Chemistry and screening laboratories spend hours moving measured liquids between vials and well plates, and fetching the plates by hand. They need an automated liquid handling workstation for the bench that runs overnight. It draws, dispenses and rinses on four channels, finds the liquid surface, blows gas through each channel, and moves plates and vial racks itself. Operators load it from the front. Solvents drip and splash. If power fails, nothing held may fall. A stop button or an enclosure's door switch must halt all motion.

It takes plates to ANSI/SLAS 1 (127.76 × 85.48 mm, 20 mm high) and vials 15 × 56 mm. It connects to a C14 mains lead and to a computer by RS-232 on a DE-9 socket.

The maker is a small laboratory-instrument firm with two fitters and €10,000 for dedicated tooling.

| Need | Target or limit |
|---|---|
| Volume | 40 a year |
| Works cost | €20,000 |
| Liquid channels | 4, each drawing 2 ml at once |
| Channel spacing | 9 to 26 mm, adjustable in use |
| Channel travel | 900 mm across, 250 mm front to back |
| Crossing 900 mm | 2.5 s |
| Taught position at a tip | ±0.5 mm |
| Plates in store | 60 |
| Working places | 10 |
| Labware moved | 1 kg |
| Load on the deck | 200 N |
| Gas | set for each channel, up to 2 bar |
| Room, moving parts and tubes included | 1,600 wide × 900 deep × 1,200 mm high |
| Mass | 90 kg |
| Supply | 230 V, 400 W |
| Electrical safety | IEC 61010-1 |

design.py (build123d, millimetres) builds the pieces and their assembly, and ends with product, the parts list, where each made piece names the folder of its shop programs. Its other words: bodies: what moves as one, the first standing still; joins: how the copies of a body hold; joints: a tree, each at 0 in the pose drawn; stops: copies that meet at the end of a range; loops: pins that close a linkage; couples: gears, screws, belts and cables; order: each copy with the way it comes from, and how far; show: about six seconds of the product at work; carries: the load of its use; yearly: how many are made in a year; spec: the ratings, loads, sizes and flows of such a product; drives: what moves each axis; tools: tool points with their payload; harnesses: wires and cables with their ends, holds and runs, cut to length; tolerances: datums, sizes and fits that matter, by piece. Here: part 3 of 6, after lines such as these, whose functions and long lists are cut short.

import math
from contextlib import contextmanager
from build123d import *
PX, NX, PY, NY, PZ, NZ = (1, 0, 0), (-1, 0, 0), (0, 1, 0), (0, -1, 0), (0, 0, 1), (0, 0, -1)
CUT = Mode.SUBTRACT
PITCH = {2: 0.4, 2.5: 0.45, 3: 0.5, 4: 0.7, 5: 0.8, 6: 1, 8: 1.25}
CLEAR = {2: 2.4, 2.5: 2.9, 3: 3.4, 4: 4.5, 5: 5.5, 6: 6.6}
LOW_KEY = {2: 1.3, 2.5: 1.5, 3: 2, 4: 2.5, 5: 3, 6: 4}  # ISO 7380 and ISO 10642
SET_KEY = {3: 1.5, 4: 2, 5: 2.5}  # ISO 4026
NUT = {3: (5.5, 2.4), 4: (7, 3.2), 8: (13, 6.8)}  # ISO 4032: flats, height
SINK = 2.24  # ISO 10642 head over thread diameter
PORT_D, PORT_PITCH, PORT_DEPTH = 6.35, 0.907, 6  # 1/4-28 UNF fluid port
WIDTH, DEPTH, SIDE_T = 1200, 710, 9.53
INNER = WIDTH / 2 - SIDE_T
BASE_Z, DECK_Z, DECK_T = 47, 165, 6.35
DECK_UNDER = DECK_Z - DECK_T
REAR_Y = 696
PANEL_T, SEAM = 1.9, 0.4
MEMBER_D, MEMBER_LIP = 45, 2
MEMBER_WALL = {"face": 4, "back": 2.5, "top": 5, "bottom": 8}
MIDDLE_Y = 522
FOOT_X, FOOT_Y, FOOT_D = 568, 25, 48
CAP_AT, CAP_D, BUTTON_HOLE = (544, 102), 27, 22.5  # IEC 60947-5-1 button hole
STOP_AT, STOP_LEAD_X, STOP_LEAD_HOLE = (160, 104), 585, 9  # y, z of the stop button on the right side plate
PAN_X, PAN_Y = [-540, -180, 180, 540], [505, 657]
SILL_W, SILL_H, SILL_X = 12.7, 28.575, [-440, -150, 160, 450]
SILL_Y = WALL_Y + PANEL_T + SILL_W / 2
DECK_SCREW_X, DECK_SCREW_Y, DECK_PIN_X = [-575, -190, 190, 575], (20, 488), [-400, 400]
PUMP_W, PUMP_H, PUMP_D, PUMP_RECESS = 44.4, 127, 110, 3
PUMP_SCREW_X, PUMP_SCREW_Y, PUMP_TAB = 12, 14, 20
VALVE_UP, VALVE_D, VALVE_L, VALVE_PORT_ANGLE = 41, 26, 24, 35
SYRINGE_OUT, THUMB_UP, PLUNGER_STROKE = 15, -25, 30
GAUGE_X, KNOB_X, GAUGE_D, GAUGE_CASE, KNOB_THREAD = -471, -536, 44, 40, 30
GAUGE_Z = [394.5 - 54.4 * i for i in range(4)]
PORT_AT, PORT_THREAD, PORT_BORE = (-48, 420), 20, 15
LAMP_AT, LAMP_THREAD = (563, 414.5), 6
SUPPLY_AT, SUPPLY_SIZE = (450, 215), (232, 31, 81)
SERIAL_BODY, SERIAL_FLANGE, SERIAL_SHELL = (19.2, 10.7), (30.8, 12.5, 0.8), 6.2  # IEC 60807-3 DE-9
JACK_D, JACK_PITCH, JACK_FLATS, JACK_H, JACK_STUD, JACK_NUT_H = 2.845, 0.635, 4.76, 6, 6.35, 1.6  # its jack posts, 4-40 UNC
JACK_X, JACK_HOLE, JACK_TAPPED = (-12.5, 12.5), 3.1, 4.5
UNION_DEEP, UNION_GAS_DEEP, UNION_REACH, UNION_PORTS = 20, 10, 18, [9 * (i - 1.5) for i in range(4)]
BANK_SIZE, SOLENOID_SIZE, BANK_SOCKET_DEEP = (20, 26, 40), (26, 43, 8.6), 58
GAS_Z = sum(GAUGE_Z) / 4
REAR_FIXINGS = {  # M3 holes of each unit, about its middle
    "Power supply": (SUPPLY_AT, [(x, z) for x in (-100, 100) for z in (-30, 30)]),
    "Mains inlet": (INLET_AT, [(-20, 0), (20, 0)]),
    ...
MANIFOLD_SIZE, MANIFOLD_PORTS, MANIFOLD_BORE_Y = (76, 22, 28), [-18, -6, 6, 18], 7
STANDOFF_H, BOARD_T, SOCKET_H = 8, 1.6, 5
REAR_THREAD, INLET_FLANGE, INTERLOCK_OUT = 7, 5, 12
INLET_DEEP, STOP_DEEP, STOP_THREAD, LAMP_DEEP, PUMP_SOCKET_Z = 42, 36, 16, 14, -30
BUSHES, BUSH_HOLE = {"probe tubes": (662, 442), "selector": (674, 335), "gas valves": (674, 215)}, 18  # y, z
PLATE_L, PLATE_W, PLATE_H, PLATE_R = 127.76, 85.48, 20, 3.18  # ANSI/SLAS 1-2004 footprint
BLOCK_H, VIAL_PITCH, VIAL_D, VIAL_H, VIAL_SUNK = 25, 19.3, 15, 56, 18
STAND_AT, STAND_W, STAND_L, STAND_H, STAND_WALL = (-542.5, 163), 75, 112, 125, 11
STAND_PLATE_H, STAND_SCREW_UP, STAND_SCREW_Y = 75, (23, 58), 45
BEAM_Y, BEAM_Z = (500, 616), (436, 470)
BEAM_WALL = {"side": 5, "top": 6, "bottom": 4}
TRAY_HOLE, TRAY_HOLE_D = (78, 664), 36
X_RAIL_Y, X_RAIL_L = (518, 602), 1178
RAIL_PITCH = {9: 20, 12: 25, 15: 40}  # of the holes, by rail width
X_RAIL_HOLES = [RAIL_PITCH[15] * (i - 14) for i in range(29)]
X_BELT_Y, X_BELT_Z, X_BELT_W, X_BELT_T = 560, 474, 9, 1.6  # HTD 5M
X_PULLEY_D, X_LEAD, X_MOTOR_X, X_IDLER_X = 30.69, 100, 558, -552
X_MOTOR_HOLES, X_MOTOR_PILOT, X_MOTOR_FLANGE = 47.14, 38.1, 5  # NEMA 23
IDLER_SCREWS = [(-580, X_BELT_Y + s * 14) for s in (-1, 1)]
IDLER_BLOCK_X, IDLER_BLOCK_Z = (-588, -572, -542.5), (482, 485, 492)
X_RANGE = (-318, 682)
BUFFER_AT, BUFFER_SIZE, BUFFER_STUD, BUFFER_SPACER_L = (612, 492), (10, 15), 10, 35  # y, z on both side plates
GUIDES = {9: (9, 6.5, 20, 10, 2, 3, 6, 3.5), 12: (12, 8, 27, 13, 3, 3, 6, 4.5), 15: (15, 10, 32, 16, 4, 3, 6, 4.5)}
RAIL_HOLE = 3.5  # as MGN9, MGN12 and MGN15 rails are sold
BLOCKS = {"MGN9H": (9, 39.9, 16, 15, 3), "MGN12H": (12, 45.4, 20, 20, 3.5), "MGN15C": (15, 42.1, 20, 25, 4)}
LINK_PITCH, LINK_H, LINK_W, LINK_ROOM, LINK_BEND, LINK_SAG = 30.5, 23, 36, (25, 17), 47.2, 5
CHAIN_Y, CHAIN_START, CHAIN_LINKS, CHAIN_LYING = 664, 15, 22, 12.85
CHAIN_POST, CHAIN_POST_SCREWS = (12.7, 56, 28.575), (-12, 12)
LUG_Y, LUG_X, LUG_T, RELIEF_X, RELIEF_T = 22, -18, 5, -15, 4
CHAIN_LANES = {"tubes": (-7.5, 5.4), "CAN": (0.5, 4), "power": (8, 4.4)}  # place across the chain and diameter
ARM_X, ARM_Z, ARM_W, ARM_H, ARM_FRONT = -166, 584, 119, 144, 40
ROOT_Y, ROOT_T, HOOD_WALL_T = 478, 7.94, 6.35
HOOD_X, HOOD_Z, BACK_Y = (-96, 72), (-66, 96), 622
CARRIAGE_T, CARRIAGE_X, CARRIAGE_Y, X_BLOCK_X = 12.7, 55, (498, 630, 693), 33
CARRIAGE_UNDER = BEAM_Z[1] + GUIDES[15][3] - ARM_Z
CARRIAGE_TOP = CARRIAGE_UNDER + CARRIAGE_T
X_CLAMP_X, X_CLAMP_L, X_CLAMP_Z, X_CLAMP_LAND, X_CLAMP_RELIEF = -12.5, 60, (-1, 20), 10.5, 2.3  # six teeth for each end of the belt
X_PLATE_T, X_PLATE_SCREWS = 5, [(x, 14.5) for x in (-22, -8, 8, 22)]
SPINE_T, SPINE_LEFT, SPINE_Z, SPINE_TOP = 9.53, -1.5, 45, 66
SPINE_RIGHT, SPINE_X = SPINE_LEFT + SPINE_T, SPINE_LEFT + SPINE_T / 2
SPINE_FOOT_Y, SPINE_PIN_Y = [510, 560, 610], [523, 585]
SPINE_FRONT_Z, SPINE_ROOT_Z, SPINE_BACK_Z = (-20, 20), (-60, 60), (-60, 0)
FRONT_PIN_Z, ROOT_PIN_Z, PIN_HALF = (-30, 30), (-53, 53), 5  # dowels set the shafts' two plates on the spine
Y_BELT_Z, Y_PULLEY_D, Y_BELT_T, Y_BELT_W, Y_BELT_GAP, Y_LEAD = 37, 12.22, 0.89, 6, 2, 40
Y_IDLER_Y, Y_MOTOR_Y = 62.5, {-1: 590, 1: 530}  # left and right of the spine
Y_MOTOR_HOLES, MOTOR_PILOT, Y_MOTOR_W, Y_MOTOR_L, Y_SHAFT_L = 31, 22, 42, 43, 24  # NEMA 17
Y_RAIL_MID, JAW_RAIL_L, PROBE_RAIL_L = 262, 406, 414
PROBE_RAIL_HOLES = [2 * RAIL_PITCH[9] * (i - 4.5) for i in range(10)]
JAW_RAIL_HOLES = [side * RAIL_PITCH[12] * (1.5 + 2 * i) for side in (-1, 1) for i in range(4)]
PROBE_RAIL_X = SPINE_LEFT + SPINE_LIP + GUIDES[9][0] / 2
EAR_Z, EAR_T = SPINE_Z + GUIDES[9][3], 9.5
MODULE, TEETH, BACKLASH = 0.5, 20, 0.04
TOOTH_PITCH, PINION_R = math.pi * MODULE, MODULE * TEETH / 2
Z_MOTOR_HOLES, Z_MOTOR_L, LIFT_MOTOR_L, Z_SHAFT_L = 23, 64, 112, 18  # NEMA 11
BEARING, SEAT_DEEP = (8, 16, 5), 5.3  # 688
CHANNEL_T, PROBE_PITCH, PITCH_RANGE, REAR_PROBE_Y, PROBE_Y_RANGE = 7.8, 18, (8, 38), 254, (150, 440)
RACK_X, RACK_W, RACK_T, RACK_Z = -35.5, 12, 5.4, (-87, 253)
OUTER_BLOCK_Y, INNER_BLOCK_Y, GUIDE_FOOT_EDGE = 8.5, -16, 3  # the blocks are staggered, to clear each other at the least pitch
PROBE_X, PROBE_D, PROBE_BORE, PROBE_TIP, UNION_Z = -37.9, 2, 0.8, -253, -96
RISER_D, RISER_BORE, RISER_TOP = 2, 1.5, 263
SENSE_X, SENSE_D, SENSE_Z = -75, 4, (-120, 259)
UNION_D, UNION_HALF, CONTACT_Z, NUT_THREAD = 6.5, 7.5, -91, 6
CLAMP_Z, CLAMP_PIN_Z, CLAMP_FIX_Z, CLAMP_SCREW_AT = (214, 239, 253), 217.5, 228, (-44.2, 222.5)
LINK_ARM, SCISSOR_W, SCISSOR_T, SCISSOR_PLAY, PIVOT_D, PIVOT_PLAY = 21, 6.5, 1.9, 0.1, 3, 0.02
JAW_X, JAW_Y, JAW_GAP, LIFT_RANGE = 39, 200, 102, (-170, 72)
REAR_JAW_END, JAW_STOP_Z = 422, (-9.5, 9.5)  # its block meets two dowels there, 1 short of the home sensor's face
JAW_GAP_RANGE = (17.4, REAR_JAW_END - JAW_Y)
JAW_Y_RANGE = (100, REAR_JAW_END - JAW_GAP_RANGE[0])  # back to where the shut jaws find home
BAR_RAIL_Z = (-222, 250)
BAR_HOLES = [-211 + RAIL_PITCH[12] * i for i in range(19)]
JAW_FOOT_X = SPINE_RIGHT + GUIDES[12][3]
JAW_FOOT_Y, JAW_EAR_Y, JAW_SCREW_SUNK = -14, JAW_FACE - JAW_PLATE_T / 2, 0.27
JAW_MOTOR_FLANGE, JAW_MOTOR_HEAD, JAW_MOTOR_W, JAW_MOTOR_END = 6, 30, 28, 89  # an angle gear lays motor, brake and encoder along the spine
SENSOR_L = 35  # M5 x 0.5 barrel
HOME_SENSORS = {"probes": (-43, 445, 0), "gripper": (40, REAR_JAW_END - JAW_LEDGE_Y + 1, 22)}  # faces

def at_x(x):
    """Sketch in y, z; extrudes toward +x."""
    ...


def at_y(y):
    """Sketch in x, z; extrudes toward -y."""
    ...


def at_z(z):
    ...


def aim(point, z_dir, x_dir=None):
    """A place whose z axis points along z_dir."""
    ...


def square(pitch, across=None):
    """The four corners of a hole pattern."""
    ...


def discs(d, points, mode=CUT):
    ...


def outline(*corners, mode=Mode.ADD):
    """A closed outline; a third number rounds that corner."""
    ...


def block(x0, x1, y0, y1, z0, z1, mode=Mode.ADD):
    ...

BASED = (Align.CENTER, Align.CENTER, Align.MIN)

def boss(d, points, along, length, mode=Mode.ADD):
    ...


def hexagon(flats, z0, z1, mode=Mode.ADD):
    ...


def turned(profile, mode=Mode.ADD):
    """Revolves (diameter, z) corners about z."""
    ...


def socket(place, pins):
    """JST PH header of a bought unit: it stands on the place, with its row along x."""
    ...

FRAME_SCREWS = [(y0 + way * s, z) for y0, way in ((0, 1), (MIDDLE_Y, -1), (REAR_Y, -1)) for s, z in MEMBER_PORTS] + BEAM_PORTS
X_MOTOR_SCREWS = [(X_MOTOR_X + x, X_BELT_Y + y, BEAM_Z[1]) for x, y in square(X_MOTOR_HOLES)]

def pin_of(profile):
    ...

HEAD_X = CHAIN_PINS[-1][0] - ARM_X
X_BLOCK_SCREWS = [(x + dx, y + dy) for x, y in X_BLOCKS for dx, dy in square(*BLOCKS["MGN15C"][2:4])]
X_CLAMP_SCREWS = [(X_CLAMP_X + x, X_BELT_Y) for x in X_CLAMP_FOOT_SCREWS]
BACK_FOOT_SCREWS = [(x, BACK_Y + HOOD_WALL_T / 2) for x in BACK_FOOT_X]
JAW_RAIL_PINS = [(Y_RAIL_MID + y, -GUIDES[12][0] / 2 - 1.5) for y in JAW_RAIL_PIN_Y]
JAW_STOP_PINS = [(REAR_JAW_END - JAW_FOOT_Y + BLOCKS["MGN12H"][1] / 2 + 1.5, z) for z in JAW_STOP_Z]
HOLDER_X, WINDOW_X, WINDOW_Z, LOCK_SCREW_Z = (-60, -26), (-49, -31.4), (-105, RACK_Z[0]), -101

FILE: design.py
def make_button_screw(m, length):
    with BuildPart() as screw:
        turned([(0, -length), (0.76 * m, -length), (m, 0.12 * m - length), (m, 0), (1.9 * m, 0), (1.9 * m, 0.08 * m), (1.5 * m, 0.4 * m, 0.6 * m),
                (0.85 * m, 0.55 * m), (0, 0.55 * m)])
        hexagon(LOW_KEY[m], 0.2 * m, m, CUT)
    return screw.part


def make_sunk_screw(m, length):
    with BuildPart() as screw:
        turned([(0, -length), (0.8 * m, -length), (m, 0.1 * m - length), (m, (1 - SINK) * m / 2), (SINK * m, 0), (0, 0)])
        hexagon(LOW_KEY[m], -0.44 * m, 0, CUT)
    return screw.part


def make_set_screw(m, length):
    with BuildPart() as screw:
        turned([(0, -length), (0.76 * m, -length), (m, 0.12 * m - length), (m, 0), (0, 0)])
        hexagon(SET_KEY[m], -0.39 * length, 0, CUT)
    return screw.part


def make_dowel(d, length):
    return pin_of([(0.8 * d, 0), (d, 0.1 * d), (d, length - 0.1 * d), (0.8 * d, length)])


def nut_of(thread, flats, high):
    with BuildPart() as nut:
        hexagon(flats, 0, high)
        boss(thread, [(0, 0, 0)], PZ, high, CUT)
    return nut.part


def make_nut(m):
    return nut_of(m, *NUT[m])


def ring_of(bore, profile):
    with BuildPart() as ring:
        turned([(bore, profile[0][1]), *profile, (bore, profile[-1][1])])
    return ring.part


def make_clinch_nut(m):
    shank, body, high = {3: (4.2, 6.3, 1.5), 4: (5.4, 7.9, 2)}[m]
    return ring_of(m, [(shank, -0.9), (shank, 0), (body, 0), (body, high)])


def make_standoff():
    return ring_of(3, [(4.2, 0), (4.2, STANDOFF_H)])


def make_earth_stud():
    return pin_of([(4, 0), (4, 11.5), (3.1, 12)])


def make_bearing_inner_ring():
    return ring_of(BEARING[0], [(10.6, 0), (10.6, BEARING[2])])


def make_bearing_outer_ring():
    return ring_of(11, [(BEARING[1], 0), (BEARING[1], BEARING[2])])


# ================================================================ bought units
def guide_rail(size, length, hole):
    """Along x, on z = 0, with one of its holes at x = hole."""
    wide, high, _, _, _, _, bore, deep = GUIDES[size]
    count = length // RAIL_PITCH[size]
    holes = [x for x in (hole + i * RAIL_PITCH[size] for i in range(-count, count + 1)) if abs(x) < length / 2 - bore]
    with BuildPart() as rail:
        Box(length, wide, high, align=BASED)
        with Locations(*[(0, side * wide / 2, 0.7 * high) for side in (-1, 1)]):
            Box(length, wide / 6, high / 5, mode=CUT)
        boss(RAIL_HOLE, [(x, 0, high) for x in holes], NZ, high, CUT)
        boss(bore, [(x, 0, high) for x in holes], NZ, deep, CUT)
    return rail.part


def guide_block(kind):
    size, length, along, across, deep = BLOCKS[kind]
    rail_w, rail_h, wide, high, gap, screw, _, _ = GUIDES[size]
    with BuildPart() as runner:
        block(-0.33 * length, 0.33 * length, -wide / 2, wide / 2, gap, high)
        block(-length / 2, length / 2, 0.3 - wide / 2, wide / 2 - 0.3, gap, high - 0.4)
        Box(length, rail_w + 0.08, rail_h + 0.04, align=BASED, mode=CUT)
        with Locations(*[(0, side * rail_w / 2, 0.7 * rail_h) for side in (-1, 1)]):
            Box(length, rail_w / 6 - 0.08, rail_h / 5 - 0.08)
        boss(screw, [(*p, high) for p in square(along, across)], NZ, deep, CUT)
    return runner.part


def make_x_rail():
    return guide_rail(15, X_RAIL_L, X_RAIL_HOLES[0])


def make_x_block():
    return guide_block("MGN15C")


def make_probe_rail():
    return guide_rail(9, PROBE_RAIL_L, PROBE_RAIL_HOLES[0])


def make_probe_block():
    return guide_block("MGN9H")


def make_jaw_rail():
    return guide_rail(12, JAW_RAIL_L, JAW_RAIL_HOLES[0])


def make_jaw_block():
    return guide_block("MGN12H")


def make_lift_rail():
    return guide_rail(12, BAR_RAIL_Z[1] - BAR_RAIL_Z[0], BAR_HOLES[0] - sum(BAR_RAIL_Z) / 2)


def make_lift_block():
    return guide_block("MGN12H")


MOTOR_THREAD = 5
Z_MOTOR_SOCKET, Y_MOTOR_SOCKET, X_MOTOR_SOCKET, LIFT_MOTOR_SOCKET = (14, -30), (21, -37), (28.2, -84), (14, -98)  # on the +x side: x, z


def stepper(side, length, pilot, holes, hole, shaft, header, pins, seams, flange=0):
    """Face on z = 0, shaft toward +z, encoder under the rear cap. Behind a flange its corners are cut away for nuts."""
    with BuildPart() as motor:
        with BuildSketch() as frame:
            Rectangle(side, side)
            chamfer(frame.vertices(), side / 16)
        extrude(amount=-length)
        with BuildSketch(*[at_z(-z) for z in seams]):
            Rectangle(side, side)
            Circle(side / 2 - 0.5, mode=CUT)
        extrude(amount=-0.6, mode=CUT)
        boss(pilot, [(0, 0, 0)], PZ, 1.6)
        boss(shaft + 0.1, [(0, 0, -20.1)], PZ, 22, CUT)
        boss(hole, [(*p, 0) for p in square(holes)], NZ, flange or MOTOR_THREAD, CUT)
        if flange:
            with BuildSketch(at_z(-flange)):
                with Locations(*square(side)):
                    RectangleRounded(22, 22, 5)
            extrude(amount=-length, mode=CUT)
        socket(aim((header[0], 0, header[1]), PX, PY), pins)
    return motor.part


def motor_shaft(d, length):
    """With its flat toward +x."""
    with BuildPart() as shaft:
        turned([(0, -20), (d, -20), (d, length - 0.4), (d - 0.8, length), (0, length)])
        block(d / 2 - 0.5, d, -d, d, 3, length, CUT)
    return shaft.part


def make_x_motor():
    return stepper(56.4, 94, X_MOTOR_PILOT, X_MOTOR_HOLES, 5.1, 6.35, X_MOTOR_SOCKET, 8, (12, 62, 76), X_MOTOR_FLANGE)


def make_x_motor_shaft():
    return motor_shaft(6.35, 20.5)


def make_y_motor():
    return stepper(Y_MOTOR_W, Y_MOTOR_L, MOTOR_PILOT, Y_MOTOR_HOLES, 3, 5, Y_MOTOR_SOCKET, 8, (8, 24, 32))


def make_y_motor_shaft():
    return motor_shaft(5, Y_SHAFT_L)


JAW_MOTOR_AXIS = -JAW_MOTOR_FLANGE - JAW_MOTOR_HEAD / 2
JAW_MOTOR_SOCKET = (JAW_MOTOR_END - 6, -JAW_MOTOR_W / 2, JAW_MOTOR_AXIS)


def make_jaw_motor():
    """The angle gear's NEMA 17 face lies on z = 0; motor, brake and encoder follow along +x."""
    half = JAW_MOTOR_HEAD / 2
    with BuildPart() as motor:
        with BuildSketch():
            RectangleRounded(Y_MOTOR_W, Y_MOTOR_W, 4)
        extrude(amount=-JAW_MOTOR_FLANGE)
        block(-half, half, -half, half, JAW_MOTOR_AXIS - half, JAW_MOTOR_AXIS + half)
        with BuildSketch(at_x(half)) as frame:
            with Locations((0, JAW_MOTOR_AXIS)):
                Rectangle(JAW_MOTOR_W, JAW_MOTOR_W)
            chamfer(frame.vertices(), JAW_MOTOR_W / 16)
        extrude(amount=JAW_MOTOR_END - half)
        boss(MOTOR_PILOT, [(0, 0, 0)], PZ, 1.6)
        boss(5.1, [(0, 0, -20.1)], PZ, 22, CUT)
        boss(3, [(*p, 0) for p in square(Y_MOTOR_HOLES)], NZ, MOTOR_THREAD, CUT)
        socket(aim(JAW_MOTOR_SOCKET, NY, PZ), 10)
    return motor.part


def make_jaw_motor_shaft():
    return motor_shaft(5, Y_SHAFT_L)


def make_z_motor():
    return stepper(28, Z_MOTOR_L, MOTOR_PILOT, Z_MOTOR_HOLES, 2.5, 5, Z_MOTOR_SOCKET, 8, (8, 42, 51))


def make_z_motor_shaft():
    return motor_shaft(5, Z_SHAFT_L)


def make_lift_motor():
    return stepper(28, LIFT_MOTOR_L, MOTOR_PILOT, Z_MOTOR_HOLES, 2.5, 5, LIFT_MOTOR_SOCKET, 10, (28, 36, 72, 90))


def make_lift_motor_shaft():
    return motor_shaft(5, Z_SHAFT_L)


X_PULLEY_Z, X_PULLEY_SCREW, Y_PULLEY_SCREW, PULLEY_GAP = BEAM_Z[1] + 0.6, 8, 11, 0.5


def toothed_pulley(bore, d, flange, levels, groove, screw=None):
    start, low, high, end = levels
    with BuildPart() as pulley:
        turned([(bore, start), (flange, start), (flange, low), (d, low), (d, high), (flange, high), (flange, end), (bore, end)])
        with Locations((0, 0, low)), PolarLocations(d / 2, 20, 9):
            Cylinder(groove / 2, high - low, align=BASED, mode=CUT)
        if screw:
            boss(screw[0], [(0, 0, screw[1])], PX, flange, CUT)
    return pulley.part

def make_x_pulley():
    return toothed_pulley(6.35, X_PULLEY_D, 35, (0, 2.9, 12.9, 14.2), 2.6, (4, X_PULLEY_SCREW))


def make_x_idler():
    return toothed_pulley(10.1, X_PULLEY_D, 35, (1.6, 2.9, 12.9, 14.2), 2.6)


def make_x_idler_stud():
    return pin_of([(14, 0.3), (14, 1.5), (10, 1.5), (10, 14.4), (5, 14.4), (5, 21.4)])


def make_y_pulley():
    return toothed_pulley(5, Y_PULLEY_D, 16, (0, 1, 8, 14), 1.1, (3, Y_PULLEY_SCREW))


def make_y_idler():
    return toothed_pulley(5.1, Y_PULLEY_D, 16, (0, 1, 8, 8.8), 1.1)


def make_y_idler_race():
    return ring_of(3.1, [(5, -PULLEY_GAP), (5, 8.9), (7, 8.9), (7, 11.5)])


def belt_loop(centres, d, thick, wide):
    """The belt's back; its teeth lie in the grooves of the pulleys and the clamp"""
    with BuildPart() as belt:
        with BuildSketch():
            SlotCenterToCenter(centres, d + 2 * thick)
            SlotCenterToCenter(centres, d, mode=CUT)
        extrude(amount=wide)
    return belt.part


def make_x_belt():
    return belt_loop(X_MOTOR_X - X_IDLER_X, X_PULLEY_D, X_BELT_T, X_BELT_W)


def make_probe_belt():
    return belt_loop(Y_MOTOR_Y[-1] - Y_IDLER_Y, Y_PULLEY_D, Y_BELT_T, Y_BELT_W)


def make_jaw_belt():
    return belt_loop(Y_MOTOR_Y[1] - Y_IDLER_Y, Y_PULLEY_D, Y_BELT_T, Y_BELT_W)


def make_buffer():
    return pin_of([(4, -BUFFER_STUD), (4, 0), (BUFFER_SIZE[0], 0), (*BUFFER_SIZE, 2)])


def make_buffer_spacer():
    with BuildPart() as spacer:
        hexagon(NUT[4][0], 0, BUFFER_SPACER_L)
        boss(4, [(0, 0, 0)], NZ, 8)
        boss(4, [(0, 0, BUFFER_SPACER_L)], NZ, BUFFER_STUD + 2, CUT)
    return spacer.part


def chain_link(pins=True, eyes=True, lugs=0):
    """Its pins stand at the origin, its eyes one pitch toward -x. An end link has lugs above (1) or below (-1)."""
    (room_w, room_h), half, web, split = LINK_ROOM, LINK_W / 2, 7, 15.2
    with BuildPart() as link:
        block(web - LINK_PITCH, -web, -half, half, -LINK_H / 2, LINK_H / 2)
        if pins:
            boss(LINK_H + 0.6, [(0, -half, 0)], PY, LINK_W, CUT)
            boss(LINK_H, [(0, 0.1 - split, 0)], PY, 2 * split - 0.2)
            block(-14, -web, 0.1 - split, split - 0.1, -LINK_H / 2, LINK_H / 2)
            boss(8, [(0, -half, 0)], PY, LINK_W)
        if eyes:
            boss(LINK_H, [(-LINK_PITCH, -half, 0)], PY, LINK_W)
            boss(LINK_H + 0.6, [(-LINK_PITCH, -split, 0)], PY, 2 * split, CUT)
            boss(8.2, [(-LINK_PITCH, -half, 0)], PY, LINK_W, CUT)
        Box(4 * LINK_PITCH, room_w, room_h, mode=CUT)
        block(-web, LINK_H, -room_w / 2, room_w / 2, -LINK_H, LINK_H, CUT)
        if lugs:
            for side in (-1, 1):
                block(LUG_X - 4 * pins, LUG_X + 4, side * half, side * (half + 1), lugs * (LINK_H / 2 - LUG_T), lugs * LINK_H / 2)
                block(LUG_X - 4, LUG_X + 4, side * (half + 0.5), side * (LUG_Y + 4), lugs * (LINK_H / 2 - LUG_T), lugs * LINK_H / 2)
            boss(CLEAR[3], [(LUG_X, y, -LINK_H / 2) for y in (-LUG_Y, LUG_Y)], PZ, LINK_H, CUT)
            block(RELIEF_X - RELIEF_T / 2, RELIEF_X + RELIEF_T / 2, -room_w / 2, room_w / 2, -room_h / 2, room_h / 2)  # strain relief
            for y, d in CHAIN_LANES.values():
                boss(d + 0.1, [(RELIEF_X - RELIEF_T / 2, y, 0)], PX, RELIEF_T, CUT)
    return link.part


def make_chain_link():
    return chain_link()


def make_chain_foot():
    return chain_link(pins=False, lugs=-1)


def make_chain_head():
    return chain_link(eyes=False, lugs=1)


def grommet_for(hole, flange):
    return ring_of(hole - 4, [(flange, -PANEL_T - 2), (flange, -PANEL_T), (hole, -PANEL_T), (hole, 0), (flange, 0), (flange, 2)])


def make_grommet():
    return grommet_for(TRAY_HOLE_D, TRAY_HOLE_D + 5)


def push_in_grommet(wall):
    """Its tapered lip goes in from outside the closed member."""
    hole = STOP_LEAD_HOLE
    return ring_of(hole - 4, [(hole - 1, -wall - 2), (hole + 1.2, -wall), (hole, -wall), (hole, 0), (hole + 3, 0), (hole + 3, 2)])


def make_face_grommet():
    return push_in_grommet(MEMBER_WALL["face"])


def make_back_grommet():
    return push_in_grommet(MEMBER_WALL["back"])


def make_partition_grommet():
    return grommet_for(BUSH_HOLE, BUSH_HOLE + 3)


MOUNT_H = 3.6


def make_tie_mount():
    with BuildPart() as mount:
        Box(12, 12, 1.2, align=BASED)
        Box(8, 4, MOUNT_H, align=BASED)
        block(-2, 2, -2, 2, 1.2, 2.6, CUT)
    return mount.part


def make_foot():
    with BuildPart() as foot:
        turned([(0, 0), (FOOT_D, 0, 2), (FOOT_D, 11, 4), (18, 14), (8, 14), (8, 70), (0, 70)])
        hexagon(15, 14, 32)
    return foot.part


def make_blanking_cap():
    wall = MEMBER_WALL["face"]
    with BuildPart() as cap:
        turned([(0, 0), (19.8, 0), (19.8, -wall - 4), (21.8, -wall - 4), (BUTTON_HOLE + 0.8, -wall - 0.1), (BUTTON_HOLE - 0.2, -wall - 0.1),
                (BUTTON_HOLE - 0.2, 0), (CAP_D, 0), (CAP_D, 2, 1.5), (0, 2)])
        with Locations((0, 0, -10)), PolarLocations(0, 3):
            Box(CAP_D, 2, 10, align=BASED, mode=CUT)
    return cap.part


def make_home_sensor():
    return pin_of([(5, -SENSOR_L), (5, 0)])


def make_sensor_nut():
    return nut_of(5, 8, 2.5)


PUMP_THREADS = [(x, PUMP_SCREW_Y - PUMP_RECESS) for x in (-PUMP_SCREW_X, PUMP_SCREW_X)]
VALVE_SCREWS = [(x, VALVE_UP) for x in (-8.5, 8.5)]
VALVE_PORTS = [Pos(0, -SYRINGE_OUT, VALVE_UP) * Rot(0, angle, 0) * Pos(0, 0, VALVE_D / 2) for angle in (-VALVE_PORT_ANGLE, VALVE_PORT_ANGLE, 180)]


def make_pump():
    """y = 0 is its front face."""
    with BuildPart() as pump:
        block(-PUMP_W / 2, PUMP_W / 2, 0, PUMP_D, -PUMP_H / 2, PUMP_H / 2)
        block(-4.05, 4.05, 0, 15.05, THUMB_UP - PLUNGER_STROKE - 4.5, THUMB_UP + 4.5, CUT)
        block(-7.05, 7.05, 9.95, 15.05, THUMB_UP - PLUNGER_STROKE - 4.5, THUMB_UP + 20.5, CUT)
        boss(8.1, [(0, 0, VALVE_UP)], PY, 6, CUT)
        boss(3, [(x, 0, z) for x, z in VALVE_SCREWS], PY, 6, CUT)
        for up in (-1, 1):
            boss(3, [(*p, up * PUMP_H / 2) for p in PUMP_THREADS], (0, 0, -up), 6, CUT)
        socket(aim((0, PUMP_D, PUMP_SOCKET_Z), PY), 4)
    return pump.part


def make_pump_slide():
    with BuildPart() as slide:
        block(-4, 4, 3 - SYRINGE_OUT, 15, THUMB_UP - 4, THUMB_UP + 4)
        block(-7, 7, 10, 15, THUMB_UP - 4, THUMB_UP + 20)
        boss(3, [(0, 3 - SYRINGE_OUT, THUMB_UP)], PY, 8, CUT)
    return slide.part


def make_valve():
    with BuildPart() as valve:
        boss(VALVE_D, [(0, 0, VALVE_UP)], NY, VALVE_L)
        chamfer(valve.edges().sort_by(Axis.Y)[0], 0.6)
        boss(8.1, [(0, 0, VALVE_UP)], NY, VALVE_L, CUT)
        boss(CLEAR[3], [(x, 0, z) for x, z in VALVE_SCREWS], NY, VALVE_L, CUT)
        boss(5.9, [(x, -VALVE_L, z) for x, z in VALVE_SCREWS], PY, 3, CUT)
        with Locations(*[port * Rot(180, 0, 0) for port in VALVE_PORTS]):
            Cylinder(PORT_D / 2, PORT_DEPTH, align=BASED, mode=CUT)
            Cylinder(0.75, VALVE_D / 2, align=BASED, mode=CUT)
    return valve.part


def make_valve_plug():
    with BuildPart() as plug:
        boss(8, [(0, 5.9, VALVE_UP)], NY, VALVE_L + 4)
        with Locations(*[port * Pos(0, 0, -VALVE_D / 2 - 0.5) for port in VALVE_PORTS[1:]]):
            Cylinder(0.75, 6, align=BASED, mode=CUT)
        block(-0.6, 0.6, -VALVE_L, 3.5 - VALVE_L, VALVE_UP - 4, VALVE_UP + 4, CUT)
    return plug.part


def make_syringe_cap():
    with BuildPart() as cap:
        turned([(1.5, -11), (13, -11), (18, -10), (18, -3), (16, -2), (PORT_D, -2), (PORT_D, 5), (1.5, 5)])
        with Locations((0, 0, -11)), PolarLocations(9.2, 24):  # knurl
            Cylinder(0.6, 9, align=BASED, mode=CUT)
    return cap.part


def make_syringe_barrel():
    return ring_of(10.3, [(13, -47), (13, -11)])


def make_plunger():
    eye = THUMB_UP - VALVE_UP + VALVE_D / 2
    with BuildPart() as plunger:
        turned([(0, eye), (5, eye), (5, -16), (10.24, -16), (10.24, -11.1), (0, -11.1)])
        boss(8, [(0, -3, eye)], PY, 6)
        boss(3.2, [(0, -3, eye)], PY, 6, CUT)
    return plunger.part


def make_thumb_screw():
    return pin_of([(3, -12), (3, 0), (10, 0), (10, 6, 1)])


FITTING_H = 8


def make_tube_fitting():
    """The tube's flange and its washer, which seal in the last millimetre of the port, are left out"""
    with BuildPart() as fitting:
        turned([(0, -5), (PORT_D, -5), (PORT_D, 1), (4.5, 1), (4.5, FITTING_H), (0, FITTING_H)])
        hexagon(8, 1, 6)
        boss(1.5, [(0, 0, -5)], PZ, 15, CUT)
    return fitting.part


def make_port_nut():
    return nut_of(PORT_THREAD, 24, 5)


GAUGE_BACK = 38


def make_gauge():
    with BuildPart() as gauge:
        turned([(0, -GAUGE_BACK), (10, -GAUGE_BACK), (10, -22), (GAUGE_CASE, -22), (GAUGE_CASE, 0), (GAUGE_D, 0), (GAUGE_D - 1, 5, 2.5),
                (34.5, 5), (34.5, 4.5), (36, 4.5), (36, 3), (34.5, 3), (34.5, 1), (36, 1), (36, 0), (1.5, 0), (1.5, 2.2), (0, 2.2)])
    return gauge.part


def make_gauge_dial():
    with BuildPart() as dial:
        turned([(1.5, 0), (36, 0), (36, 1), (1.5, 1)])
        with Locations((0, 0, 1)), PolarLocations(14.5, 11, -45, 270, endpoint=True):
            Box(4, 0.8, 1, mode=CUT)
    return dial.part


def make_gauge_needle():
    with BuildPart() as needle:
        with BuildSketch(at_z(1)):
            outline((-15, -0.3), (8, -1.6), (8, 1.6), (-15, 0.3))
            Circle(2.5)
            Circle(0.75, mode=CUT)
        extrude(amount=1.2)
    return needle.part


def make_gauge_glass():
    return pin_of([(36, 3), (36, 4.5)])


def make_gauge_nut():
    return ring_of(GAUGE_CASE, [(47, 0), (47, 5)])


REGULATOR_BACK, REGULATOR_PORT = 48, 11


def make_regulator():
    """z = 0 is the panel's front."""
    with BuildPart() as regulator:
        block(-20, 20, -20, 20, -42, -PANEL_T)
        turned([(0, -PANEL_T), (KNOB_THREAD, -PANEL_T), (KNOB_THREAD, 7), (27, 7), (26, 26, 2), (18, 26), (18, 25.4), (16, 25.4), (16, 26), (3, 26), (0, 25)])
        with Locations((0, 0, 10)), PolarLocations(14, 12):
            Cylinder(1.5, 16, align=BASED, mode=CUT)
        boss(9, [(x, 0, -42) for x in (-REGULATOR_PORT, REGULATOR_PORT)] + [(0, -12, -42)], NZ, REGULATOR_BACK - 42)
    return regulator.part


def make_regulator_nut():
    with BuildPart() as nut:
        turned([(KNOB_THREAD, 0), (37, 0), (37, 5, 1), (KNOB_THREAD, 5)])
        with PolarLocations(19, 12):
            Cylinder(1.5, 5, align=BASED, mode=CUT)
    return nut.part


def make_lamp():
    return pin_of([(LAMP_THREAD, -LAMP_DEEP), (LAMP_THREAD, 0), (8, 0), (8, 1), (5, 1), (5, 4, 2)])


def make_lamp_nut():
    return nut_of(LAMP_THREAD, 8, 2)


@contextmanager
def rear_unit(name, wide, deep, high, hole=3):
    """A unit that is screwed to the rear panel's inner face, y = 0"""
    block(-wide / 2, wide / 2, -deep, 0, -high / 2, high / 2)
    yield
    boss(hole, [(x, 0, z) for x, z in REAR_FIXINGS[name][1]], NY, min(deep, REAR_THREAD), CUT)


SUPPLY_TERMINAL_X, SUPPLY_TERMINAL_Y = 100, -SUPPLY_SIZE[1] - 8


def make_power_supply():
    with BuildPart() as supply, rear_unit("Power supply", *SUPPLY_SIZE):
        for x in (-SUPPLY_TERMINAL_X, SUPPLY_TERMINAL_X):
            block(x - 7, x + 7, SUPPLY_TERMINAL_Y, 0, -16, 16)
        with Locations((0, -SUPPLY_SIZE[1], 0)), GridLocations(14, 0, 11, 1):
            Box(4, 2, 60, mode=CUT)
    return supply.part


def make_mains_inlet():
    with BuildPart() as inlet, rear_unit("Mains inlet", 48, INLET_FLANGE, 52, CLEAR[3]):
        block(-13.5, 13.5, -INLET_DEEP, 4, -23.5, 23.5)
        with BuildSketch(at_y(4)):  # IEC 60320 C14
            outline((-12, -20), (12, -20), (12, -8), (7, -3.5), (-7, -3.5), (-12, -8))
        extrude(amount=17, mode=CUT)
        with Locations((-7, -6, -14), (0, -6, -10), (7, -6, -14)):
            Box(2, 14, 4)
        block(-9, 9, 4, 7, 8, 19)
    return inlet.part


def make_serial_socket():
    """DE-9. Its flange lies on the outside of the panel, y = 0, so that the whole shell stands free"""
    wide, high, thick = SERIAL_FLANGE
    mouth = thick + SERIAL_SHELL
    with BuildPart() as port:
        with BuildSketch(at_y(0)):
            RectangleRounded(*SERIAL_BODY, 2.5)
        extrude(amount=12 + PANEL_T)
        with BuildSketch(at_y(thick)):
            RectangleRounded(wide, high, 1)
            discs(JACK_HOLE, [(x, 0) for x in JACK_X])
        extrude(amount=thick)
        with BuildSketch(at_y(mouth)):
            outline((-8.5, 3.95, 2), (-7.1, -3.95, 2), (7.1, -3.95, 2), (8.5, 3.95, 2))
        extrude(amount=SERIAL_SHELL)
        boss(1.1, [(2.77 * k / 2, mouth, 1.42 * (-1) ** k) for k in range(-4, 5)], NY, SERIAL_SHELL, CUT)
    return port.part


def make_jack_post():
    """Holds the socket on the panel, and takes a thumbscrew of the cable's plug"""
    with BuildPart() as post:
        hexagon(JACK_FLATS, 0, JACK_H)
        boss(JACK_D, [(0, 0, 0)], NZ, JACK_STUD)
        boss(JACK_D, [(0, 0, JACK_H)], NZ, JACK_TAPPED, CUT)
    return post.part


def make_jack_nut():
    return nut_of(JACK_D, JACK_FLATS, JACK_NUT_H)


def make_interlock_socket():
    with BuildPart() as port, rear_unit("Interlock socket", 29, 12, 16):
        boss(12, [(0, 0, 0)], PY, INTERLOCK_OUT)  # M12 A-coded
        boss(8.4, [(0, 4, 0)], PY, 8, CUT)
    return port.part


def make_interlock_plug():
    """Closes the stop circuit where no enclosure switch is plugged in"""
    with BuildPart() as plug:
        turned([(12, -8), (15, -8), (15, 2, 1), (0, 2), (0, 0), (12, 0)])
    return plug.part


def make_fan():
    with BuildPart() as fan, rear_unit("Fan", 60, 25, 60):
        boss(57, [(0, 0, 0)], NY, 25, CUT)
        boss(26, [(0, -2, 0)], NY, 23)
        block(-29, 29, -25, -22, -2, 2)
        with Locations(aim((0, -11, 0), NY)), PolarLocations(19, 7):
            Box(15, 14, 1, rotation=(40, 0, 0))
    return fan.part


def make_selector_valve():
    with BuildPart() as valve, rear_unit("Selector valve", 42, 70, 42):
        boss(30, [(0, 0, 0)], PY, 13)
        with Locations(aim((0, 13, 0), NY)), PolarLocations(10, 6):
            Cylinder(PORT_D / 2, PORT_DEPTH, align=BASED, mode=CUT)
        boss(8, [(21, -10, 0)], PX, FITTING_H)
        socket(aim((0, -50, -21), NZ), 4)
    return valve.part


MANIFOLD_MOUTHS = [aim((x, -MANIFOLD_SIZE[1], 0), NY) for x in MANIFOLD_PORTS] + [aim((-MANIFOLD_SIZE[0] / 2, -MANIFOLD_BORE_Y, 0), NX)]


def make_liquid_manifold():
    """Shares the selector's outlet among the four pumps."""
    with BuildPart() as manifold, rear_unit("Liquid manifold", *MANIFOLD_SIZE):
        with Locations(*[mouth * Rot(180, 0, 0) for mouth in MANIFOLD_MOUTHS]):
            Cylinder(PORT_D / 2, PORT_DEPTH, align=BASED, mode=CUT)
        boss(1.5, [mouth.position for mouth in MANIFOLD_MOUTHS[:-1]], PY, MANIFOLD_SIZE[1] - MANIFOLD_BORE_Y, CUT)
        boss(2, [MANIFOLD_MOUTHS[-1].position], PX, MANIFOLD_SIZE[0] / 2 + MANIFOLD_PORTS[-1] + 2, CUT)
    return manifold.part


def make_solenoid_bank():
    """A changeover valve in each probe's line. At rest, as drawn, it joins pump and probe, and its diaphragm shuts the gas off at the line itself,
    against suction too; the valves' insides are left out"""
    (wide, long, thick), deep, low = SOLENOID_SIZE, BANK_SIZE[1], -BANK_SIZE[2] / 2
    with BuildPart() as bank, rear_unit("Solenoid bank", *BANK_SIZE):
        mouths = [(-UNION_REACH, -UNION_DEEP, z) for z in UNION_PORTS]
        boss(7, mouths, PX, 2 * UNION_REACH)
        boss(1.5, mouths, PX, 2 * UNION_REACH, CUT)
        inlets = [(-UNION_REACH, -UNION_GAS_DEEP, z) for z in UNION_PORTS]
        boss(8, inlets, PX, UNION_REACH)
        boss(1.5, inlets, PX, UNION_REACH + 1, CUT)
        with Locations(*[(0, -deep - long / 2, z) for z in UNION_PORTS]):
            Box(wide, long, thick)
        block(-8, 8, -deep - long - 2, 5 - BANK_SOCKET_DEEP, low, -low)  # the strip that joins their coils to the socket
        socket(aim((0, -BANK_SOCKET_DEEP, low), NZ), 5)
    return bank.part


GAS_PORT_Y = -36


def make_gas_filter():
    with BuildPart() as unit, rear_unit("Gas filter", 30, 30, 190):
        boss(9, [(0, GAS_PORT_Y, z - GAS_Z) for z in GAUGE_Z], PY, 6)
        boss(12, [(0, 0, 0)], PY, 12)
        boss(6, [(0, 0, 0)], PY, 12, CUT)
    return unit.part


def make_stop_button():
    return pin_of([(20, -STOP_DEEP), (20, -STOP_THREAD), (22, -STOP_THREAD), (22, 0), (29, 0), (29, 5), (18, 5), (18, 11), (30, 11), (30, 20, 5)])


def make_stop_nut():
    return ring_of(22, [(28, 0), (28, 5)])


def make_drain_elbow():
    """Its thread points to -z, its push-in mouth to -y."""
    with BuildPart() as elbow:
        boss(8, [(0, 0, -7)], PZ, 7)
        hexagon(13, 0, 4)
        boss(12, [(0, 0, 4)], PZ, 15)
        boss(11, [(0, 0, 12)], NY, 18)
        boss(4, [(0, 0, -7)], PZ, 21.5, CUT)
        boss(3.8, [(0, 0, 12)], NY, 18, CUT)
    return elbow.part


def make_trough():
    wide, length, high = STAND_W - 2 * STAND_WALL - 0.6, STAND_L + 2 * PANEL_T, STAND_H - STAND_PLATE_H - 0.2
    with BuildPart() as trough:
        Box(wide, length + 3, high, align=BASED)
        fillet(trough.edges().filter_by(Axis.Z), 3)
        for side in (-1, 1):
            block(-wide / 2 + 3, wide / 2 - 3, side * (length / 2 + 0.3), side * (length / 2 + 1.5), -2, 0)
        with BuildSketch(at_z(1)):
            RectangleRounded(wide - 2, length + 1, 2)
        extrude(amount=high, mode=CUT)
    return trough.part


def make_microplate():
    with BuildPart() as plate:
        with BuildSketch():
            RectangleRounded(PLATE_L, PLATE_W, PLATE_R)
        extrude(amount=13)
        with BuildSketch():
            RectangleRounded(PLATE_L - 3, PLATE_W - 3, 2)
        extrude(amount=PLATE_H)
        with Locations((0, 0, 2.5)), GridLocations(26, 26, 4, 3):
            Cylinder(11, PLATE_H, align=BASED, mode=CUT)
    return plate.part


def make_vial():
    with BuildPart() as vial:
        turned([(0, 0), (VIAL_D, 0), (VIAL_D, VIAL_H - 12, 2), (11, VIAL_H - 8), (11, VIAL_H - 4), (13, VIAL_H - 4), (13, VIAL_H), (8.5, VIAL_H),
                (8.5, VIAL_H - 8.5), (VIAL_D - 2, VIAL_H - 12.5), (VIAL_D - 2, 1), (0, 1)])
    return vial.part


def make_riser():
    """The probe tube runs on unbroken down the rack, and insulates the probe from it; this stretch stands as a piece of its own"""
    return ring_of(RISER_BORE, [(RISER_D, 0), (RISER_D, RISER_TOP - UNION_Z)])


def make_probe_union():
    nut = [(5, 1), (UNION_D, 1), (UNION_D, UNION_HALF - 1), (5, UNION_HALF)]
    return ring_of(PROBE_D, [*[(d, -z) for d, z in reversed(nut)], *nut])


def make_union_spacer():
    """Passes the probe's thrust from its union to the rack, and keeps the two insulated"""
    return ring_of(2.2, [(5, 0), (5, RACK_Z[0] - UNION_Z - UNION_HALF)])


def make_probe_nut():
    """Its ferrule seats before its head does."""
    seat = -NUT_THREAD - 3 * PITCH[4]
    return ring_of(PROBE_D, [(2.1, seat - 0.36), (3.2, seat - 0.03), (3.2, 1 - NUT_THREAD), (4, 1 - NUT_THREAD), (4, 0.5), (7, 0.5), (7, 6), (5, 7)])


LOCK_SCREW_REACH = HOLDER_X[1] - PROBE_X - UNION_D / 2


def make_lock_screw():
    return pin_of([(2.5, -LOCK_SCREW_REACH), (2.5, 0.5), (6.5, 0.5), (6.5, 5, 1)])


def make_contact_pin():
    """33.35 long when free; it sits 1.5 shorter between sense rod and union, and presses on both"""
    return pin_of([(2.02, 0), (2.02, 25), (1.3, 25), (1.3, PROBE_X - UNION_D / 2 - SENSE_X - SENSE_D / 2)])


SENSE_PLUG_L = 25


def make_sense_plug():
    with BuildPart() as plug:
        bore, deep = SENSE_D - 0.08, SENSE_Z[1] - CLAMP_Z[2]
        turned([(bore, 0), (7.4, 0), (7.4, 19), (4, SENSE_PLUG_L), (0, SENSE_PLUG_L), (0, deep), (bore, deep)])
    return plug.part


KNEE_SHOULDER, PIVOT_SHOULDER = SCISSOR_T + 2 * SCISSOR_PLAY, 2 * SCISSOR_T + 3 * SCISSOR_PLAY


def shoulder_screw(shoulder, thread):
    """z = 0 is the shoulder's end."""
    with BuildPart() as screw:
        turned([(0, -thread), (2, -thread), (2, 0), (PIVOT_D - PIVOT_PLAY, 0), (PIVOT_D - PIVOT_PLAY, shoulder), (5, shoulder), (5, shoulder + 1.6), (0, shoulder + 1.6)])
        hexagon(1.5, shoulder + 0.4, shoulder + 1.6, CUT)
    return screw.part


def make_pivot_screw():
    return shoulder_screw(PIVOT_SHOULDER, 4)


def make_knee_screw():
    return shoulder_screw(KNEE_SHOULDER, 2)


WASHER_T, HEAVY_WASHER_T, SPRING_WASHER_T, TOOTHED_WASHER_T, EARTH_RING_T = 0.5, 1.6, 1, 0.5, 0.9


def make_washer(m):
    return ring_of(m + 0.2, [(2 * m + 1, 0), (2 * m + 1, WASHER_T)])


def make_spring_washer():
    return ring_of(3.1, [(5.6, 0), (5.6, SPRING_WASHER_T)])


def make_heavy_washer():
    return ring_of(4.3, [(12, 0), (12, HEAVY_WASHER_T)])


def make_toothed_washer():
    with BuildPart() as washer:
        with BuildSketch():
            Circle(4)
            Circle(4.3 / 2, mode=CUT)
            with PolarLocations(4, 8):
                Rectangle(2, 1, mode=CUT)
        extrude(amount=TOOTHED_WASHER_T)
    return washer.part


# ================================================================ fitting: each copy's place, body and step
PLACES, BODIES, JOINS, JOINTS, STOPS, COUPLES, LOOPS, DRIVES, ORDER = {}, {}, [], [], [], [], [], [], []
OPEN_STEPS, STEPS_OF = [ORDER], {}
MOTORS = {}  # joint: its motor's copy, frame and socket
BELTS = {}  # joint: its pulley and belt
PHASE_AMPS = {"x": 1.9, "y": 1, "spread": 1, **dict.fromkeys(("z1", "z2", "z3", "z4", "lift", "gripper y", "jaw"), 0.67)}
BRAKED = ("jaw", "lift", "gripper y")


class Body:
    """What moves as one, with the frame in which its pieces are placed."""

    def __init__(self, name, frame=Location()):
        self.name, self.frame = name, frame

    def at(self, place):
        return Body(self.name, self.frame * place)

    def point(self, p=(0, 0, 0)):
        return [round(v, 4) for v in (self.frame * Pos(*p)).position]

    def way(self, v):
        return [round(a, 5) for a in (self.frame * Pos(*v)).position - self.frame.position]

    def put(self, piece, places=Location(), way=PZ, travel=40, join=None, right_after=None, **words):
        """One step of the order; gives the copy's name, or a list of names for a list of places."""
        names = []
        for place in places if isinstance(places, list) else [places]:
            PLACES.setdefault(piece, []).append(self.frame * place)
            names.append(f"{piece}-{len(PLACES[piece])}")
        BODIES.setdefault(self.name, []).extend(names)
        JOINS.extend([name, *join] for name in names if join)
        straight = {} if {"path", "in_place"} & set(words) else {"from": self.way(way), "travel": travel}
        step = {"put": list(names), **straight, **words}
        steps = STEPS_OF[right_after] if right_after else OPEN_STEPS[-1]
        steps.insert(next((i for i, other in enumerate(steps, 1) if right_after in other.get("put", [])), len(steps)), step)
        STEPS_OF.update(dict.fromkeys(names, steps))
        return names if isinstance(places, list) else names[0]

    def screws(self, piece, points, out, **words):
        return self.put(piece, [aim(p, out) for p in points], out, float(piece.rpartition("x")[2]) + 2, **words)

    def joint(self, name, kind, moves, at, axis, travel=None, **words):
        """A joint on this body; gives the body that it moves, in the same frame."""
        JOINTS.append({"name": name, "type": kind, "on": self.name, "moves": moves, "at": self.point(at), "axis": self.way(axis),
                       **({"range": list(travel)} if travel else {}), **words})
        return Body(moves, self.frame)


@contextmanager
def bench(name, way, travel, then=None):
    """What is put inside is built aside, and then comes in as one; then: a further move on its way out."""
    OPEN_STEPS.append([])
    yield
    steps = OPEN_STEPS.pop()
    way_in = {"path": [[a * travel for a in way], then]} if then else {"from": list(way), "travel": travel}
    OPEN_STEPS[-1] += [{"group": name, "steps": steps}, {"put": ["@" + name], **way_in}]


@contextmanager
def unit():
    """The parts of one bought unit come in one step."""
    OPEN_STEPS.append([])
    yield
    steps = OPEN_STEPS.pop()
    names = [name for step in steps for name in step["put"]]
    OPEN_STEPS[-1].append({**steps[0], "put": names})
    STEPS_OF.update(dict.fromkeys(names, OPEN_STEPS[-1]))


def couple(follows, drive, ratio, follower, driver, **words):
    COUPLES.append({"follows": follows, "drive": drive, "ratio": ratio, "between": [follower, driver], **words})


def drive(joint, fixed, moving, rated, peak, speed, **words):
    DRIVES.append({"joint": joint, "by": [fixed, moving], "rated": rated, "peak": peak, "speed": speed, **words})


def place_of(copy):
    piece, _, number = copy.rpartition("-")
    return PLACES[piece][int(number) - 1]


def beyond(travel, drawn):
    return [end - drawn for end in travel]


# Home: x, y and the rear jaw by inductive sensors. The other axes creep at half their current until their encoders stand still:
#   each probe rises to its home pin, the lift to its stop screw; the spread and the front jaw close until their slides touch.
# The ranges hold one at a time: the controller also keeps the front probe behind y = 96 and the rear jaw in front of REAR_JAW_END
FRAME = Body("frame")
ARM = FRAME.at(Pos(ARM_X, 0, ARM_Z)).joint("x", "slide", "arm", (0, X_BELT_Y, CARRIAGE_UNDER), PX, X_RANGE)
SPREAD = beyond(PITCH_RANGE, PROBE_PITCH)
REAR_GUIDE = ARM.at(Pos(0, REAR_PROBE_Y, 0)).joint("y", "slide", "guide 1", (PROBE_RAIL_X, 0, EAR_Z), PY, beyond(PROBE_Y_RANGE, REAR_PROBE_Y))
CHANNELS = [REAR_GUIDE] + [
    REAR_GUIDE.at(Pos(0, -i * PROBE_PITCH, 0)).joint("spread" if i == 3 else f"spacing {i + 1}", "slide", f"guide {i + 1}", (PROBE_RAIL_X, 0, EAR_Z * (-1) ** i), NY, [i * s for s in SPREAD])
    for i in (1, 2, 3)]
FRONT_JAW = ARM.at(Pos(0, JAW_Y, 0)).joint("gripper y", "slide", "front jaw", (JAW_FOOT_X, JAW_FOOT_Y, 0), PY, beyond(JAW_Y_RANGE, JAW_Y),
                                           after={"jaw": REAR_JAW_END - JAW_Y_RANGE[1] - JAW_GAP})
REAR_JAW = FRONT_JAW.at(Pos(0, JAW_GAP, 0)).joint("jaw", "slide", "rear jaw", (JAW_FOOT_X, -JAW_FOOT_Y, 0), PY, beyond(JAW_GAP_RANGE, JAW_GAP))
FLIP = Rot(180, 0, 0)
GUIDE_FRAMES = [guide.at(FLIP) if i % 2 else guide for i, guide in enumerate(CHANNELS)]  # every second guide hangs on the lower rail
GUIDE_KINDS = [("Probe guide", OUTER_BLOCK_Y) if i in (0, 3) else ("Inner guide", INNER_BLOCK_Y) for i in range(4)]
JAW_FRAMES = [FRONT_JAW, REAR_JAW.at(FLIP)]
PINION_TURN = 360 / (TEETH * TOOTH_PITCH)  # degrees a millimetre


def fit_frame():
    FRAME.put("Left side plate", Pos(-INNER, 0, 0))
    FRAME.put("Fascia", way=PX)
    member = FRAME.put("Middle member", Pos(0, MIDDLE_Y, 0) * Rot(0, 0, 180), PX)
    for grommet, y, out in (("Face grommet", MIDDLE_Y, PY), ("Back grommet", MIDDLE_Y - MEMBER_D, NY)):
        FRAME.put(grommet, aim((STOP_LEAD_X, y, STOP_AT[1]), out), out, 10, (member, "snap"))
    FRAME.put("Rear member", Pos(0, REAR_Y, 0) * Rot(0, 0, 180), PX)
    FRAME.put("X beam", way=PX)
    FRAME.screws("Sunk screw M6x25", [(-WIDTH / 2, *p) for p in FRAME_SCREWS], NX)
    FRAME.put("Right side plate", Pos(INNER, 0, 0), PX)
    FRAME.screws("Sunk screw M6x25", [(WIDTH / 2, *p) for p in FRAME_SCREWS], PX)
    FRAME.put("Floor pan", Pos(0, 0, BASE_Z - PANEL_T), NZ, 20)
    FRAME.screws("Button screw M4x8", [(x, y, BASE_Z - PANEL_T) for x in PAN_X for y in PAN_Y], NZ)
    for i, (x, y) in enumerate((x, y) for y in (FOOT_Y, REAR_Y - FOOT_Y) for x in (-FOOT_X, FOOT_X)):
        with bench(f"foot {i + 1}", NZ, 30):
            FRAME.put("Foot", Pos(x, y, 0))
            FRAME.put("Nut M8", Pos(x, y, BASE_Z - NUT[8][1]))
    FRAME.put("Blanking cap", aim((CAP_AT[0], 0, CAP_AT[1]), NY), NY, 15, ("Fascia-1", "snap"))
    FRAME.put("Stop button", aim((WIDTH / 2, *STOP_AT), PX), PX)
    FRAME.put("Stop nut", aim((INNER, *STOP_AT), NX), NX)
    FRAME.put("Sill", Pos(0, SILL_Y, DECK_UNDER))
    FRAME.screws("Cap screw M4x35", [(x, SILL_Y, DECK_UNDER + SILL_H) for x in SILL_X], PZ)
    FRAME.put("Dowel 4x10", [Pos(x, DECK_SCREW_Y[1], DECK_UNDER - MEMBER_WALL["top"]) for x in DECK_PIN_X], join=("Middle member-1", "press"))


def rail_screws(rail, kind, piece, holes, blocks, push):
    """The blocks are pushed along the rail for the screws that they cover."""
    size, length = BLOCKS[kind][:2]
    middles = [(rail.frame.inverse() * place_of(name)).position.X for name in blocks]
    seats = [(x, 0, GUIDES[size][1] - GUIDES[size][7]) for x in holes]
    covered = [seat for seat in seats if any(abs(seat[0] - x) < (length + GUIDES[size][6]) / 2 for x in middles)]
    rail.screws(piece, [seat for seat in seats if seat not in covered], PZ)
    if covered:
        rail.screws(piece, covered, PZ, aside={name: rail.way((push, 0, 0)) for name in blocks})

def fit_x_axis():
    top = BEAM_Z[1]
    rotor = FRAME.joint("x motor", "hinge", "x rotor", (X_MOTOR_X, X_BELT_Y, X_BELT_Z), PZ)
    idler = FRAME.joint("x idler", "hinge", "x idler", (X_IDLER_X, X_BELT_Y, X_BELT_Z), PZ)
    face = Pos(X_MOTOR_X, X_BELT_Y, top - BEAM_WALL["top"]) * Rot(0, 0, 180)
    wheel = Pos(X_MOTOR_X, X_BELT_Y, X_PULLEY_Z) * Rot(0, 0, 180)
    with bench("x motor", NZ, 60):
        with unit():
            motor, shaft = FRAME.put("X motor", face), rotor.put("X motor shaft", face)
        pulley = rotor.put("X pulley", wheel)
        rotor.at(wheel).screws("Set screw M4x8", [(6.35 / 2 - 0.5 + 8, 0, X_PULLEY_SCREW)], PX)
    FRAME.screws("Sunk screw M4x16", X_MOTOR_SCREWS, PZ)
    FRAME.put("Nut M4", [aim((x, y, z - BEAM_WALL["top"] - X_MOTOR_FLANGE), NZ) for x, y, z in X_MOTOR_SCREWS], NZ, 100)
    MOTORS["x"] = (motor, FRAME.at(face), X_MOTOR_SOCKET)
    with bench("x idler", PZ, 40):
        FRAME.put("Idler block", Pos(0, X_BELT_Y, top))
        with unit():
            FRAME.put("X idler stud", Pos(X_IDLER_X, X_BELT_Y, X_PULLEY_Z), NZ, 12)
            idler.put("X idler", Pos(X_IDLER_X, X_BELT_Y, X_PULLEY_Z))
    FRAME.put("Heavy washer", [Pos(*p, IDLER_BLOCK_Z[0]) for p in IDLER_SCREWS])
    FRAME.screws("Cap screw M4x20", [(*p, IDLER_BLOCK_Z[0] + HEAVY_WASHER_T) for p in IDLER_SCREWS], PZ)
    belt = FRAME.put("X belt", Pos((X_MOTOR_X + X_IDLER_X) / 2, X_BELT_Y, X_BELT_Z), in_place="wound")  # led round the pulleys; its ends meet in the clamp
    clamp = ARM.at(Pos(X_CLAMP_X, X_BELT_Y, X_BELT_Z - ARM_Z))
    back = -X_PULLEY_D / 2 - X_BELT_T
    jaw = clamp.put("X belt jaw")
    clamp.put("X belt plate", Pos(0, back, 0), NY, 20)
    clamp.screws("Cap screw M3x14", [(x, back - X_PLATE_T, z) for x, z in X_PLATE_SCREWS], NY)
    for y in X_RAIL_Y:
        with unit():
            FRAME.put("X rail", Pos(0, y, top))
            blocks = ARM.put("X block", [Pos(x, y, top - ARM_Z) for x in (-X_BLOCK_X, X_BLOCK_X)])
        rail_screws(FRAME.at(Pos(0, y, top)), "MGN15C", "Cap screw M3x12", X_RAIL_HOLES, blocks, 110)
    FRAME.put("Buffer spacer", aim((-INNER, *BUFFER_AT), PX), PX, 12)
    FRAME.put("Buffer", aim((BUFFER_SPACER_L - INNER, *BUFFER_AT), PX), PX, 12)
    with bench("right buffer", NX, 12):
        FRAME.put("Buffer", aim((INNER - NUT[4][1], *BUFFER_AT), NX))
        FRAME.put("Nut M4", aim((INNER, *BUFFER_AT), NX), PX, 12)
    couple("x motor", "x", 360 / X_LEAD, pulley, jaw, belt=belt)
    couple("x idler", "x motor", 1, "X idler-1", pulley, belt=belt)
    drive("x", motor, shaft, 60, 90, 600)  # at 1.9 A: 1 N m running, 1.43 N m holding, at 15.9 mm


def fit_arm_core():
    with bench("arm root", PZ, 40):
        carriage = ARM.put("X carriage", Pos(0, 0, CARRIAGE_UNDER))
        ARM.put("Dowel 4x10", [Pos(SPINE_X, y, CARRIAGE_TOP - 5) for y in SPINE_PIN_Y], join=(carriage, "press"))
        spine = ARM.put("Spine", Pos(SPINE_X, 0, 0))
        ARM.screws("Sunk screw M5x25", [(SPINE_X, y, CARRIAGE_UNDER) for y in SPINE_FOOT_Y], NZ)
        ARM.put("Hood back", Pos(0, BACK_Y, 0))
        ARM.screws("Sunk screw M3x20", [(*p, CARRIAGE_UNDER) for p in BACK_FOOT_SCREWS], NZ)
        ARM.screws("Sunk screw M4x16", [(SPINE_X, BACK_Y + HOOD_WALL_T, z) for z in SPINE_BACK_Z], PY)
        ARM.put("Chain post", Pos(HEAD_X - LUG_X, CHAIN_Y, CARRIAGE_TOP))
        ARM.screws("Sunk screw M4x20", [(HEAD_X - LUG_X, CHAIN_Y + y, CARRIAGE_UNDER) for y in CHAIN_POST_SCREWS], NZ)
    ARM.screws("Cap screw M3x16", [(*p, CARRIAGE_TOP) for p in X_BLOCK_SCREWS], PZ)
    ARM.screws("Cap screw M4x20", [(*p, CARRIAGE_TOP) for p in X_CLAMP_SCREWS], PZ)
    with bench("motor plate", NY, 440):
        plate = ARM.put("Motor plate", Pos(0, ROOT_Y, 0))
        ARM.put("Dowel 3x10", [aim((SPINE_X, ROOT_Y - PIN_HALF, z), PY) for z in ROOT_PIN_Z], PY, 10, (plate, "press"))
    ARM.screws("Cap screw M4x16", [(SPINE_X, ROOT_Y - ROOT_T, z) for z in SPINE_ROOT_Z], NY)
    ARM.put("Home sensor", [aim(face, NY) for face in HOME_SENSORS.values()], NY, 25)
    ARM.put("Sensor nut", [aim((x, ROOT_Y - ROOT_T, z), NY) for x, _, z in HOME_SENSORS.values()], NY, 30)
    for first, up in ((0, 1), (1, -1)):
        edge = aim((PROBE_RAIL_X, 0, up * SPINE_Z), (0, 0, up), PY)
        with unit():
            ARM.put("Probe rail", edge * Pos(Y_RAIL_MID, 0, 0), PX, 20)
            blocks = [CHANNELS[i].put("Probe block", edge * Pos(up * GUIDE_KINDS[i][1], 0, 0)) for i in (first, first + 2)]
        rail_screws(ARM.at(edge * Pos(Y_RAIL_MID, 0, 0)), "MGN9H", "Cap screw M3x8", PROBE_RAIL_HOLES, blocks, 110)
    flank = aim((SPINE_RIGHT, 0, 0), PX, PY)
    ARM.put("Dowel 3x10", [aim((SPINE_RIGHT + 2, *p), NX) for p in JAW_RAIL_PINS], PX, 12, (spine, "press"))
    with unit():
        ARM.put("Jaw rail", flank * Pos(Y_RAIL_MID, 0, 0), PX, 20)
        blocks = [jaw.put("Jaw block", flank * Pos(JAW_FOOT_Y, 0, 0)) for jaw in JAW_FRAMES]
    rail_screws(ARM.at(flank * Pos(Y_RAIL_MID, 0, 0)), "MGN12H", "Cap screw M3x8", JAW_RAIL_HOLES, blocks, 65)
    stop, _ = ARM.put("Dowel 3x10", [aim((SPINE_RIGHT + PIN_HALF, *p), NX) for p in JAW_STOP_PINS], PX, 12, (spine, "press"))
    STOPS.extend({"joint": "jaw", "at": at, "between": pair} for at, pair in zip(beyond(JAW_GAP_RANGE, JAW_GAP), (blocks, [blocks[1], stop])))


Y_DRIVES = {"y": (-1, 1), "spread": (-1, -1), "gripper y": (1, -1), "jaw": (1, 1)}  # side of the spine, upper or lower belt
